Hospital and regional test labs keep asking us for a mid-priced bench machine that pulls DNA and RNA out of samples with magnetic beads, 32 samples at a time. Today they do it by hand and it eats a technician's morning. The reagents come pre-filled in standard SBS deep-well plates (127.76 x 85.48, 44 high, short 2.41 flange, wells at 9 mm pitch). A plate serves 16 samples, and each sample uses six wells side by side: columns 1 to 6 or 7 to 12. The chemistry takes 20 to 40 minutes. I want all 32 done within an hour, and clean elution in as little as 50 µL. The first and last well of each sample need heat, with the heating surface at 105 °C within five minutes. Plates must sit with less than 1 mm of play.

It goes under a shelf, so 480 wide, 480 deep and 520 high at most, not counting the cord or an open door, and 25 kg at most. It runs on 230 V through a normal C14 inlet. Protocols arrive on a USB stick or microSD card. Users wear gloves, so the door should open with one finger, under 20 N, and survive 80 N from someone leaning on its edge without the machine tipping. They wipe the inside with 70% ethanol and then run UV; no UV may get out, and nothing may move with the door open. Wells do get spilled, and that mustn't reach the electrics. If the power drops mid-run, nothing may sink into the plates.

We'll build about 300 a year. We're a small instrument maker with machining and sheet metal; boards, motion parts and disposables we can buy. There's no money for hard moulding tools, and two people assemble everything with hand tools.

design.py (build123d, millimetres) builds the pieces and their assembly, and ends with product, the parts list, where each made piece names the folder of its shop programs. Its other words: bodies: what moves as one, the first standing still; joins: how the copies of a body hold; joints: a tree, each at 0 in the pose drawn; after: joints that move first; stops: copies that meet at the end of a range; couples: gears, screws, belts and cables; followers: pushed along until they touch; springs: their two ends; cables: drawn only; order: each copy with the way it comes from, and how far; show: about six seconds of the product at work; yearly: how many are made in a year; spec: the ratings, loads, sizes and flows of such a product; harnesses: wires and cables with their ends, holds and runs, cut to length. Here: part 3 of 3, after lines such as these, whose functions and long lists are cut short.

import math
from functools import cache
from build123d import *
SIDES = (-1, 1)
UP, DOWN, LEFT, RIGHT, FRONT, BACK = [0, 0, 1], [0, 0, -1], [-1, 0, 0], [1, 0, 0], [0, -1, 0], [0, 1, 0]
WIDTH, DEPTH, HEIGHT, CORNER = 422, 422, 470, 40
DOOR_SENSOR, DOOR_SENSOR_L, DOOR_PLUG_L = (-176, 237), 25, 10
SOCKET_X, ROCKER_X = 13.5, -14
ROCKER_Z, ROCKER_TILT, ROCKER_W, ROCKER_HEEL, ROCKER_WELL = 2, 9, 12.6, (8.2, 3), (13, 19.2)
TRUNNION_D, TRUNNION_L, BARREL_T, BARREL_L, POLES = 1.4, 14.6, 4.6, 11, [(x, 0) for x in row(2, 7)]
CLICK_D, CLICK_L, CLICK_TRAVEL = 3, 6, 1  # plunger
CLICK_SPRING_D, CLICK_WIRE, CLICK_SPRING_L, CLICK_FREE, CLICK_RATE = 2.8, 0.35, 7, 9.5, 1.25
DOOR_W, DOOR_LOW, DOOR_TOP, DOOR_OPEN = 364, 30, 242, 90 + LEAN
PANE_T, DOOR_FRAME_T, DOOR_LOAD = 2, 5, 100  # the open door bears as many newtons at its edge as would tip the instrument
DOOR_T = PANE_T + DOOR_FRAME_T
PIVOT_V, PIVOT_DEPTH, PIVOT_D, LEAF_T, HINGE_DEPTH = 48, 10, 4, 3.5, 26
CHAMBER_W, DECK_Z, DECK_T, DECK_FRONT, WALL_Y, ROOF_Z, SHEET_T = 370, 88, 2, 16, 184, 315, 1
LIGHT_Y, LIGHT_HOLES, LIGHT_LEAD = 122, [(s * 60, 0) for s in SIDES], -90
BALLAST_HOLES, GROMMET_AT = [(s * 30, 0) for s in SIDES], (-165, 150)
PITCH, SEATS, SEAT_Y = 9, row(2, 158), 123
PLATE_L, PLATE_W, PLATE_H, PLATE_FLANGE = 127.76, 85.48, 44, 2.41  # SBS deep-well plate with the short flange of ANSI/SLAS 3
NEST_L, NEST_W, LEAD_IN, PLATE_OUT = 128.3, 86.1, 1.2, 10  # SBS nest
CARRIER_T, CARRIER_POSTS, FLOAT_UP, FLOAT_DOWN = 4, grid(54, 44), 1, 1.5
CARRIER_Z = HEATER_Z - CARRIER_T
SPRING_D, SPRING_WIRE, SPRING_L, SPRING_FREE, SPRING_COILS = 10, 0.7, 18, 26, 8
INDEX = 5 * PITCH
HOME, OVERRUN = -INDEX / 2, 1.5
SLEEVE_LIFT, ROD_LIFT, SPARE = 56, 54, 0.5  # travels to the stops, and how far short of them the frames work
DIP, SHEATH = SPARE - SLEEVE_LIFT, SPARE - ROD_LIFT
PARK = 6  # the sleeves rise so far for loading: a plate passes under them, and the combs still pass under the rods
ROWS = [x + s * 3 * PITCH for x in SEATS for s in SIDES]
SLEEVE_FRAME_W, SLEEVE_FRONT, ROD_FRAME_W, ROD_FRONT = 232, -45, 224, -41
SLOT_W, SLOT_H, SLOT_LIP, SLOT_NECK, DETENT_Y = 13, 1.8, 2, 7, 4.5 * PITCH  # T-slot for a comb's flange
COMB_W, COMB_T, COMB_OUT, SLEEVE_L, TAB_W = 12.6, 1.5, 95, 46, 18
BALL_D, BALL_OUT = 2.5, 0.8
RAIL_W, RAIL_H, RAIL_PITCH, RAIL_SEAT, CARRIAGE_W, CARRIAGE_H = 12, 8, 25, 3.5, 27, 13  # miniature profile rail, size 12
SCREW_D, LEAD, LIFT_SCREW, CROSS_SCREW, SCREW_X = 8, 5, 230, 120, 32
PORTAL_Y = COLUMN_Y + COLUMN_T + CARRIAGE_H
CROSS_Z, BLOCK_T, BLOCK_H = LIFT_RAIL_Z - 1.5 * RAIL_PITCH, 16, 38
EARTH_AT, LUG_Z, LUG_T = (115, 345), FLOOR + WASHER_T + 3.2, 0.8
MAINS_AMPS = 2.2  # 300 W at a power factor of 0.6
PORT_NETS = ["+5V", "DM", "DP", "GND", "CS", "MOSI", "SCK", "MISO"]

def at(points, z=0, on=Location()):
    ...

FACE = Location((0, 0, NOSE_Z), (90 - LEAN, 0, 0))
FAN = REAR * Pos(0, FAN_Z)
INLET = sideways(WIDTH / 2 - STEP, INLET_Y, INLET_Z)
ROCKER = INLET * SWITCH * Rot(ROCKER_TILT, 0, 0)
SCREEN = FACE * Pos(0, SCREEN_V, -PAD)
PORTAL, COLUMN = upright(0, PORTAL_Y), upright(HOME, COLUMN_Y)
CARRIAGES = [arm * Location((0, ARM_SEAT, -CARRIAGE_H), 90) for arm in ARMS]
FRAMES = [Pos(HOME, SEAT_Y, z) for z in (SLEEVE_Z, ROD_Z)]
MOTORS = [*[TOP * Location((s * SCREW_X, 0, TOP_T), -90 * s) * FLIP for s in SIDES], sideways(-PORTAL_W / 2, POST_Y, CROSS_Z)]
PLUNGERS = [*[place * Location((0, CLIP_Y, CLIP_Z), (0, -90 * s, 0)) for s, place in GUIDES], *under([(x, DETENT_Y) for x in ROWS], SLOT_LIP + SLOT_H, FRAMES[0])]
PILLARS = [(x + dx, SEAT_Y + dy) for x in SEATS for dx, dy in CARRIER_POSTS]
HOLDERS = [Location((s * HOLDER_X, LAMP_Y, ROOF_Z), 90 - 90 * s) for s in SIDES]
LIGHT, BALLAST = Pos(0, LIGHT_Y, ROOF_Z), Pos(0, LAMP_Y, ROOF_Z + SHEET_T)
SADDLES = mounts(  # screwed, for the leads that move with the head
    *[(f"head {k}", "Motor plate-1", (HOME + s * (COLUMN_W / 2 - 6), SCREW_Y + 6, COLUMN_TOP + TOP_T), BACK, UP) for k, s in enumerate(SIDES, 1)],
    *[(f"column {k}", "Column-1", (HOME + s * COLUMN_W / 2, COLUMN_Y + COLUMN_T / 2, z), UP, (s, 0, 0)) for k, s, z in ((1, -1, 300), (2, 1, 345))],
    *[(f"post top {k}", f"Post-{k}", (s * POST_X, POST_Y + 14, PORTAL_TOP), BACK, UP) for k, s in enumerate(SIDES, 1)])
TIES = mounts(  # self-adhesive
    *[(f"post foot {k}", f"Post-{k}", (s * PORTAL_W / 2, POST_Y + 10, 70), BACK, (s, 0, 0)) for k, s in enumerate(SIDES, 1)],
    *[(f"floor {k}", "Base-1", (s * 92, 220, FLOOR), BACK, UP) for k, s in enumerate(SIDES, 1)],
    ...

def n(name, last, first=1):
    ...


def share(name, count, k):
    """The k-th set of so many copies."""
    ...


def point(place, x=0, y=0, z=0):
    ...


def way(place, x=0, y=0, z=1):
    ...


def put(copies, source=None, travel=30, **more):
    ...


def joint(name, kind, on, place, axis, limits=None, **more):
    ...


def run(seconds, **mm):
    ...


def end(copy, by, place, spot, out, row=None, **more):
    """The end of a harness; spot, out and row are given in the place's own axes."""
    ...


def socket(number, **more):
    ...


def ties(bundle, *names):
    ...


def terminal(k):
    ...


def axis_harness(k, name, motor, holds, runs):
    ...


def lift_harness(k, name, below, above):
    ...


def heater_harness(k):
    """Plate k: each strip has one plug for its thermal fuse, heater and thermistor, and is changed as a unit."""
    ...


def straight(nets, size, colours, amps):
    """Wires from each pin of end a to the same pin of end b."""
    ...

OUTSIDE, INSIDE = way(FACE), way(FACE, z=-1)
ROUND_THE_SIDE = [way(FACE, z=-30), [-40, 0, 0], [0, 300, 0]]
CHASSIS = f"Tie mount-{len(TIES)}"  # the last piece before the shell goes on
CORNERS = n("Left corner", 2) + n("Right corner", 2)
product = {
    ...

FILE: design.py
    "joints": [
        joint("door", "hinge", "frame", FACE * Pos(0, PIVOT_V, -PIVOT_DEPTH), RIGHT, [0, DOOR_OPEN], holds_by=["Left hinge-1", "Left hinge leaf-1"]),
        joint("head", "slide", "frame", PORTAL * Pos(HOME, CROSS_Z), RIGHT, [-OVERRUN, INDEX + OVERRUN]),
        # The lifts share a rail: the rods go ROD_LIFT down at any time, and further as far as the sleeves have gone
        joint("sleeves", "slide", "head", CARRIAGES[0], UP, [-SLEEVE_LIFT, ROD_LIFT]),
        joint("rods", "slide", "head", CARRIAGES[1], UP, [-SLEEVE_LIFT - ROD_LIFT, OVERRUN], after={"sleeves spindle": -SLEEVE_LIFT * 360 / LEAD}),
        joint("head spindle", "hinge", "frame", MOTORS[2], LEFT, [mm * 360 / LEAD for mm in (-OVERRUN, INDEX + OVERRUN)]),
        joint("sleeves spindle", "hinge", "head", MOTORS[0], DOWN, [mm * 360 / LEAD for mm in (-SLEEVE_LIFT, ROD_LIFT)]),
        joint("rods spindle", "hinge", "head", MOTORS[1], DOWN, [mm * 360 / LEAD for mm in (-SLEEVE_LIFT - ROD_LIFT, OVERRUN)], after={"sleeves spindle": -SLEEVE_LIFT * 360 / LEAD}),
        joint("rocker", "hinge", "frame", ROCKER, FRONT, [0, 2 * ROCKER_TILT], holds_by=["Rocker plunger-1", "Contact blade-1"]),
        *[joint(f"rocker plunger {k}", "slide", "rocker", place, way(place), [0, CLICK_TRAVEL]) for k, place in enumerate(at(POLES, -BARREL_L, ROCKER), 1)],
        joint("fan", "hinge", "frame", FAN, FRONT),
        *[joint(f"heater {k}", "slide", "frame", Pos(x, SEAT_Y, CARRIER_Z), UP, [-FLOAT_DOWN, FLOAT_UP], after={f"plate {k}": PLATE_OUT}) for k, x in enumerate(SEATS, 1)],
        # Plates and combs push their balls in by themselves as they slide
        *[joint(f"plate {k}", "slide", "frame", Pos(x, SEAT_Y, DECK_Z), UP, [0, PLATE_OUT], comes_out=True, holds_by=[f"Plunger ball-{2 * k}", f"Deep well plate-{k}"],
                after={"door": DOOR_OPEN, f"ball {2 * k - 1}": BALL_OUT, f"ball {2 * k}": BALL_OUT}) for k, x in enumerate(SEATS, 1)],
        *[joint(f"comb {k}", "slide", "sleeves", FRAMES[0] * Pos(x, 0, SLOT_LIP), FRONT, [0, COMB_OUT], comes_out=True, after={"door": DOOR_OPEN, f"ball {k + 4}": BALL_OUT},
                holds_by=[f"Plunger ball-{k + 4}", f"Comb-{k}"]) for k, x in enumerate(ROWS, 1)],
        *[joint(f"ball {k}", "slide", "frame" if k < 5 else "sleeves", place, way(place, z=-1), [0, BALL_OUT]) for k, place in enumerate(PLUNGERS, 1)],
    ],
    "stops": [{"joint": name, "at": value, "between": pair} for name, value, *pair in (
        ("door", 0, "Door frame-1", "Silver strip-1"), ("door", DOOR_OPEN, "Left hinge leaf-1", "Left hinge-1"),
        ("head", -OVERRUN, "Nut block-1", "Portal-1"), ("head", INDEX + OVERRUN, "Nut block-1", "Portal-1"),
        ("sleeves", -SLEEVE_LIFT, "Sleeve arm-1", "Stop pin-1"), ("sleeves", ROD_LIFT, "Sleeve arm-1", "Rod arm-1"),
        ("rods", OVERRUN, "Rod arm-1", "Stop pin-2"), ("rods", -SLEEVE_LIFT - ROD_LIFT, "Rod arm-1", "Sleeve arm-1"),  # the arms meet before a rod can pierce its sleeve
        ("rocker", 0, "Rocker-1", "Mains inlet-1"), ("rocker", 2 * ROCKER_TILT, "Rocker-1", "Mains inlet-1"),
        *[(f"heater {k}", -FLOAT_DOWN, f"Carrier-{k}", f"Guide pillar-{4 * k}") for k in (1, 2)],
        *[(f"heater {k}", FLOAT_UP, f"Carrier-{k}", f"Stop washer-{4 * k}") for k in (1, 2)],
        *[(f"plate {k}", 0, f"Deep well plate-{k}", "Deck-1") for k in (1, 2)])],
    "couples": [{"follows": axis, "drive": f"{axis} spindle", "ratio": LEAD / 360, "between": [f"{kind} nut-{k}", f"{kind} spindle-{k}"]}
                for axis, kind, k in (("sleeves", "Lift", 1), ("rods", "Lift", 2), ("head", "Cross", 1))],
    "followers": [{"joint": f"rocker plunger {k}", "between": [f"Rocker plunger-{k}", f"Contact blade-{k}"], "toward": -1} for k in (1, 2)],
    "springs": [
        *[{"copy": f"Carrier spring-{k + 1}", "from": ["frame", [x, y, CARRIER_Z - SPRING_L]], "to": [f"heater {k // 4 + 1}", [x, y, CARRIER_Z]]} for k, (x, y) in enumerate(PILLARS)],
        *[{"copy": f"Rocker spring-{k}", "from": ["rocker", point(seat)], "to": [f"rocker plunger {k}", point(seat, z=-CLICK_SPRING_L)]} for k, seat in enumerate(at(POLES, 0, ROCKER), 1)]],
    "harnesses": [
        lift_harness(1, "Sleeve", 95, 100), lift_harness(2, "Rod", 45, 60), heater_harness(1), heater_harness(2),
        axis_harness(3, "Cross", "Cross motor-1", {**ties(1.8, "portal"), **ties(3, "post side")},
                     [["sensor", 40, "portal", 95, "post side", 95, "board"], ["motor", 75, [-90, PORTAL_Y + 18, 128], "post side"]]),
        {"name": "Supply", "after": CHASSIS, "ends": {"board": socket(1), "plus": terminal(2), "minus": terminal(3)},
         "holds": ties(5.8, "supply", "riser"), "runs": [["plus", 50, "supply"], ["minus", 53, "supply"], ["supply", 110, "riser", 70, "board"]],
         "wires": [["+24V", "plus.1", "board.1", "AWG16 red", 10], ["GND", "minus.1", "board.2", "AWG16 black", 10]]},
        {"name": "Mains", "after": "Inlet nut-1", "holds": ties(5.5, "mains"),
         "ends": {"line": end("Mains inlet-1", "spade 4.8", INLET, (ROCKER_X, 5, -32), DOWN, RIGHT), "neutral": end("Mains inlet-1", "spade 4.8", INLET, (ROCKER_X, -5, -32), DOWN, RIGHT),
                  "earth": end("Mains inlet-1", "spade 4.8", INLET, (SOCKET_X - 2, 0, -32), DOWN, RIGHT), "L": terminal(8), "N": terminal(7), "PE": terminal(6),
                  "stud": end("Earth stud-1", "ring M4", Pos(*EARTH_AT), (0, 0, LUG_Z), BACK, UP)},
         "runs": [["line", 80, "mains", 63, "L"], ["neutral", 80, "mains", 63, "N"], ["earth", 95, "mains", 66, "PE"], ["stud", 55, "mains"]],
         "wires": [["L", "line.1", "L.1", "0.75 mm2 600 V brown", MAINS_AMPS], ["N", "neutral.1", "N.1", "0.75 mm2 600 V blue", MAINS_AMPS],
                   ["PE", "earth.1", "stud.1", "0.75 mm2 green-yellow"], ["PE", "stud.1", "PE.1", "0.75 mm2 green-yellow"]]},
        {"name": "Mains cord", "runs": [["a", 16, "b"]], "cables": [{"kind": "3x0.75 mains cable", "d": 6.2, "from": "a", "to": "b", "amps": MAINS_AMPS}],
         "ends": {"a": end("Mains inlet-1", "C13", INLET, (SOCKET_X, 0, 59), UP, drawn="Cord plug-1"), "b": {"by": "open", "at": point(INLET, SOCKET_X, 0, 75), "out": LEFT}}},
        {"name": "Lights", "after": CHASSIS, "holds": ties(3.2, "roof 1"),
         "ends": {"board": socket(6), "light": end("Chamber light-1", "lead", LIGHT, (LIGHT_LEAD, 0, 7), UP), "ballast": end("Ballast-1", "spring", BALLAST, (-40, -9, 10), LEFT, BACK)},
         "runs": [["light", 95, "roof 1"], ["ballast", 140, [-125, 138, ROOF_Z + 8], "roof 1"], {"via": ["roof 1", 255, "board"], "cover": "braid"}],
         "wires": [["AUX", "board.1", "light.1", "AWG26 red", 0.1], ["LED", "board.2", "light.2", "AWG26 white", 0.1],
                   ["AUX", "board.3", "ballast.1", "AWG26 red", 0.4], ["UV", "board.4", "ballast.2", "AWG26 violet", 0.4]]},
        {"name": "Door", "after": CHASSIS, "holds": ties(2.8, "door"),  # IEC 60947-5-2, M8 with three poles: 1 plus, 3 minus, 4 output
         "wires": [["AUX", "a.1", "b.1", "AWG26 brown", 0.02], ["GND", "a.2", "b.3", "AWG26 blue", 0.02], ["DOOR", "a.3", "b.4", "AWG26 black", 0.02]],
         "ends": {"a": socket(9, fitted_in_place=True), "b": end("Door sensor-1", "M8 3", FACE, (*DOOR_SENSOR, -DOOR_T - 0.4 - DOOR_SENSOR_L - DOOR_PLUG_L), DOWN, after="@shell")},
         "runs": [{"via": ["b", 105, [*GROMMET_AT, ROOF_Z - 8], [*GROMMET_AT, ROOF_Z + 8], "door", 280, "a"], "cover": "sleeve"}]},
        *[{"name": f"Lamp {k}", "after": "@liner", "runs": [["a", 85, "b"]], "wires": straight([f"CATHODE{k}A", f"CATHODE{k}B"], "AWG22 600 V", "white grey", 0.2),
           "ends": {"a": end("Ballast-1", "spring", BALLAST, (s * 40, 5, 10), (s, 0, 0), BACK), "b": end(f"Lamp holder-{k}", "lead", HOLDERS[k - 1], (0, 0, 3), UP, BACK)}}
          for k, s in enumerate(SIDES, 1)],
        {"name": "Screen", "after": "@shell", "holds": ties(4, "roof 2", "screen"), "runs": [{"via": ["a", 255, "roof 2", 85, "screen", 120, "b"], "cover": "braid"}],
         "ends": {"a": socket(8), "b": end("Touch screen-1", "JST XH 4", SCREEN, (0, -30, -8), DOWN, RIGHT)},
         "wires": straight(["OUT5", "TX>RX", "RX>TX", "GND"], "AWG24", "red yellow white black", 0.8)},
        {"name": "Ports", "after": "Screen screw-1", "runs": [{"via": ["a", 125, "b"], "cover": "braid"}],
         "ends": {"a": {"board": "Port board-1", "ref": "J1"}, "b": end("Touch screen-1", "JST PH 8", SCREEN, (60, 15, -8), DOWN, RIGHT)},
         "wires": straight(PORT_NETS, "AWG28", "red white green black yellow orange blue grey", 0.5)},
        {"name": "Fan", "after": "Inlet nut-1", "runs": [{"via": ["a", 200, "b"], "cover": "twisted"}], "wires": straight(["AUX", "FAN"], "AWG26", "red black", 0.1),
         "ends": {"a": socket(7), "b": end("Fan-1", "lead", FAN, (20, -40, 12), FRONT)}},
    ],
    "order": [  # the workshops press in dowels, inserts and clinch nuts, the first steps of their groups, before assembly starts
        put("Base-1"), put(n("Foot", 4), DOWN), put(n("Foot screw", 4), DOWN), put("Earth stud-1", DOWN), put("Earth lock washer-1", UP), put("Earth nut-1", UP),
        put(n("Post", 2), UP), put(n("Post screw", 4), DOWN), put("Portal-1", UP, 300), put(n("Portal screw", 6), FRONT),
        *[put([f"Cross rail-{k}", f"Cross carriage-{k}"], FRONT) for k in (1, 2)],
        put(n("Cross rail screw", 8, 5), FRONT), put(n("Cross rail screw", 4), FRONT, aside={copy: [INDEX, 0, 0] for copy in n("Cross carriage", 2)}),
        put("Home sensor-3", FRONT), put(n("Sensor screw", 6, 5), FRONT),
        {"group": "column", "steps": [
            put("Column-1"), put(n("Stop pin", 2), FRONT), put("Nut block-1", BACK), put(n("Block screw", 2), FRONT),
            put(["Lift rail-1", *n("Lift carriage", 2)], FRONT), put(n("Lift rail screw", 2) + n("Lift rail screw", 6, 5), FRONT),
            put(n("Lift rail screw", 4, 3) + n("Lift rail screw", 8, 7), FRONT, aside={copy: [0, 0, -2 * RAIL_PITCH] for copy in n("Lift carriage", 2)}),
            *[step for k, arm in enumerate(("Sleeve arm", "Rod arm"), 3) for step in (
                {"group": arm.lower(), "steps": [put(f"{arm}-1"), put(share("Dowel", 2, k), FRONT)]}, put(f"@{arm.lower()}", FRONT))],
            put(n("Arm screw", 8), FRONT, 50), put(n("Home sensor", 2), FRONT, 50), put(n("Sensor screw", 4), FRONT, 50),
            put(["Sleeve flag-1", *n("Flag", 2)], FRONT, 60), put(n("Flag screw", 6), FRONT, 60), put("Shield standoff-1", FRONT, 60)]},
        put("@column", FRONT, 300), put(n("Column screw", 8), FRONT, 70),
        put(["Cross motor-1", "Cross spindle-1", "Cross nut-1"], path=[[-21, 0, 0], [0, 200, 0]]), put(n("Cross motor screw", 4), path=[[17, 0, 0], [0, 200, 0]]),
        put(n("Nut screw", 12, 9), path=[[-11, 0, 0], [0, 200, 0]]),
        {"group": "lift motors", "steps": [
            put("Motor plate-1"), *[put([f"Lift {part}-{k}" for part in ("motor", "spindle", "nut")], path=[[0, 0, 3], [0, -60, 0]]) for k in (1, 2)],
            put(n("Lift motor screw", 8), DOWN, 250)]},
        put("@lift motors", UP, 250), put(n("Top screw", 3), UP, 70), put(n("Nut screw", 8), path=[[0, 0, 11], [0, -200, 0]]),
        put("Shield-1", FRONT, 200), put(n("Shield screw", 3), FRONT),
        put(n("Supply spacer", 4), UP), put("Power supply-1", BACK, 150), put(n("Earth lock washer", 12, 9), DOWN), put(n("Supply screw", 4), DOWN),
        put(n("Board standoff", 4), BACK), put("Main board-1", BACK), put(n("Board screw", 4), BACK),
        put(n("Guide pillar", 8), UP), put(n("Pillar screw", 8), DOWN), put(n("Carrier spring", 8), UP),
        *[step for k in (1, 2) for step in ({"group": f"heater {k}", "steps": [
            put(f"Carrier-{k}"), put(share("Heater strip", 4, k), UP), put(share("Carrier screw", 8, k), DOWN),
            put(share("Cartridge heater", 4, k) + share("Thermistor", 4, k) + share("Thermal fuse", 4, k), BACK, 80)]}, put(f"@heater {k}", UP))],
        put(n("Stop washer", 8), UP, 50), put(n("Stop screw", 8), UP, 50),
        {"group": "deck", "steps": [
            put("Deck-1"), put(n("Deck nut", 4), UP), put(n("Liner nut", 2), RIGHT), put(n("Liner nut", 4, 3), LEFT),
            put(n("Corner nut", 8), DOWN, 90), put(n("Heater seal", 2), DOWN, 90)]},
        put("@deck", path=[[0, 0, 12], [0, -200, 0]]), put(n("Earth lock washer", 6, 3), DOWN), put(n("Deck screw", 4), DOWN),
        {"group": "sleeve frame", "steps": [
            put("Yoke-1"), put(n("Dowel", 2), UP), put("Sleeve frame-1", UP), put(n("Frame screw", 3), UP), put(n("Comb", 4), FRONT, COMB_OUT),  # the plungers are set to these combs
            *[put([f"Plunger-{k}", f"Plunger ball-{k}"], UP) for k in range(5, 9)]]},
        put("@sleeve frame", FRONT, 200),
        {"group": "rod frame", "steps": [
            put("Yoke-2"), put(n("Dowel", 4, 3), DOWN), put("Rod frame-1", DOWN), put(n("Frame screw", 6, 4), DOWN),
            *[step for k in range(1, 33) for step in (  # each rod cures straight in a V-block, and is turned in with a pin vice
                {"group": f"rod {k}", "steps": [put(f"Rod cap-{k}"), put(f"Rod magnet-{k}", UP), put(f"Rod stem-{k}", UP)]}, put(f"@rod {k}", DOWN, 70))]]},
        put("@rod frame", FRONT, 200), put(n("Yoke screw", 4), FRONT, 120),
        put(n("Deep well plate", 2), path=[[0, 0, PLATE_OUT], [0, -200, 0]]),
        *[step for k, corner in enumerate(CORNERS, 1) for step in (
            {"group": f"corner {k}", "steps": [put(corner), put([f"Plunger-{k}", f"Plunger ball-{k}"], way(PLUNGERS[k - 1], z=-1))]},
            put(f"@corner {k}", path=[way(PLUNGERS[k - 1], z=-1), [0, 0, 46], [0, -200, 0]]))],
        put(n("Corner screw", 8), UP, 60),
        {"group": "liner", "steps": [
            put("Liner-1"), put("Grommet-1", UP), put([*n("Lamp holder", 2), "Chamber light-1"], DOWN, 260), put(n("Roof screw", 6), UP),
            put("Ballast-1", UP), put(n("Roof screw", 8, 7), DOWN, 260), put("UV lamp-1", DOWN, 260)]},
        put("@liner", UP, 350), put(n("Liner screw", 2), LEFT), put(n("Liner screw", 4, 3), RIGHT),
        *[put(f"{part}-{k}", way(place), 15) for k, (_, place) in enumerate(SADDLES.values(), 1) for part in ("Tie saddle", "Saddle screw")],
        *[put(f"Tie mount-{k}", way(place), 15) for k, (_, place) in enumerate(TIES.values(), 1)],
        {"group": "shell", "steps": [
            put("Shell-1"), put(n("Insert", 4) + n("Insert", 10, 7), INSIDE, 40), put(n("Insert", 6, 5), path=ROUND_THE_SIDE), put(n("Insert", 16, 11), BACK), put(n("Base insert", 6), DOWN),
            {"group": "strip", "steps": [put("Silver strip-1"), put(n("Door magnet", 2), INSIDE)]},
            put("@strip", OUTSIDE, 50), put(n("Strip washer", 2), INSIDE), put([*n("Strip screw", 2), "Door sensor-1"], INSIDE),
            {"group": "door", "steps": [put("Door frame-1"), put(n("Keeper", 3), OUTSIDE), put("Door pane-1", OUTSIDE)]},
            *[put([f"{hand} hinge-1", f"{hand} hinge leaf-1"], INSIDE) for hand in ("Left", "Right")], put(n("Hinge screw", 4), INSIDE),
            put("@door", OUTSIDE), put(n("Door screw", 4), INSIDE), put("Bezel-1", OUTSIDE), put("Fascia-1", OUTSIDE),
            put("Touch screen-1", INSIDE), put("Port board-1", path=[[-9, 0, 0], *ROUND_THE_SIDE]), put(n("Screen screw", 6), path=ROUND_THE_SIDE)]},
        put("@shell", FRONT, 450), put(n("Shell washer", 6), DOWN), put(n("Shell screw", 6), DOWN),
        put(["Mains inlet-1", "Rocker-1", *n("Rocker spring", 2), *n("Rocker plunger", 2), *n("Contact blade", 2)], RIGHT, 50),
        put(n("Inlet screw", 2), RIGHT), put(n("Inlet nut", 2), LEFT), put("Earth lock washer-2", UP), put("Earth nut-2", UP),
        {"group": "rear", "steps": [put("Rear panel-1"), put(["Fan-1", "Fan rotor-1"], FRONT), put(n("Fan screw", 4), BACK, 40), put(n("Fan nut", 4), FRONT)]},
        put("@rear", BACK, 60), put(n("Rear washer", 6), BACK), put(n("Rear screw", 6), BACK),
        put(n("Earth lock washer", 8, 7), DOWN), put(n("Bond screw", 2), DOWN), put("Cord plug-1", RIGHT),
    ],
    "show": [
        {"move": {"rocker": 2 * ROCKER_TILT}, "seconds": 0.2}, run(0.2, sleeves=PARK),
        {"move": {"door": DOOR_OPEN}, "seconds": 0.9}, {"move": {"door": 0}, "seconds": 0.7}, {"light": True, "seconds": 0.2},
        run(0.6, sleeves=DIP), run(0.2, sleeves=DIP + 15), run(0.2, sleeves=DIP),  # mix
        run(0.7, rods=DIP + SHEATH), run(0.6, sleeves=0, rods=SHEATH),  # gather the beads and lift them out
        run(0.6, head=INDEX), run(0.6, sleeves=DIP, rods=DIP + SHEATH), run(0.6, rods=0),  # carry them over and let go
    ],
    "spec": {
        "size": [None, DEPTH, HEIGHT], "grams": 20000, "volts": 230, "watts": 300, "hot": dict.fromkeys(n("Cartridge heater", 8), 120),
        "mates": [["Deck-1", "SBS nest"], ["Rod frame-1", "pitch 9"], ["Heater strip-1", "pitch 9"]],
        "loads": [{"joint": "door", "newtons": DOOR_LOAD}],
        "wetted": ["Deep well plate-1", "Comb-1"], "meets": ["water", "ethanol"], "range_c": [10, 120],
        "work": [{"drive": f"{axis} spindle", "by": "motor", "out": axis, "travel": travel, "newtons": 30, "rated": 400}  # holding torque, which falls with speed
                 for axis, travel in (("head", INDEX), ("sleeves", SLEEVE_LIFT + ROD_LIFT), ("rods", SLEEVE_LIFT + ROD_LIFT))],
        "acts": [
            {"act": "switch on", "joint": "rocker", "from": 0, "to": 2 * ROCKER_TILT, "grip": "Rocker-1", "at": point(INLET, ROCKER_X, 7, 6), "hold": "Base-1",
             "by": [*n("Rocker spring", 2), *[[f"Rocker plunger-{k}", f"Contact blade-{k}"] for k in (1, 2)]],
             "curve": [[0, 5.2], [7, 4.4], [ROCKER_TILT, 1.2], [11, -1.9], [2 * ROCKER_TILT, -2.8]], "source": "worked"},
            {"act": "door", "joint": "door", "from": 0, "to": DOOR_OPEN, "grip": "Door frame-1", "at": point(FACE, 0, DOOR_TOP - 3, -DOOR_T), "hold": "Base-1",
             "by": [*n("Door magnet", 2), ["Left hinge-1", "Left hinge leaf-1"], ["Right hinge-1", "Right hinge leaf-1"], "friction of the bought torque hinges"],
             "curve": [[0, 13], [2, 4.3], [18, 3.5], [60, 2], [DOOR_OPEN, 1.3]], "source": "worked"},
            {"act": "plate in nest", "joint": "plate 1", "from": PLATE_OUT, "to": 0, "grip": "Deep well plate-1", "at": [SEATS[0], SEAT_Y - 40, DECK_Z + PLATE_H], "hold": "Deck-1",
             "by": [*n("Carrier spring", 4), "two bought ball plungers over the flange"], "curve": [[PLATE_OUT, -1], [4.5, -1], [4.3, 16], [3.4, 2], [1.1, 2], [FLOAT_UP, 9], [0, -6]], "source": "worked"},
            {"act": "draw a comb out", "joint": "comb 1", "from": 0, "to": COMB_OUT, "grip": "Comb-1", "at": point(FRAMES[0], ROWS[0], SLEEVE_FRONT - 5, SLOT_LIP + COMB_T),
             "hold": "Base-1", "by": [["Comb-1", "Sleeve frame-1"], "a bought ball plunger"], "curve": [[0, 0], [0.5, 8], [2, 3], [7, 0.2], [COMB_OUT, 0.1]], "source": "worked"},
        ],
    },
}
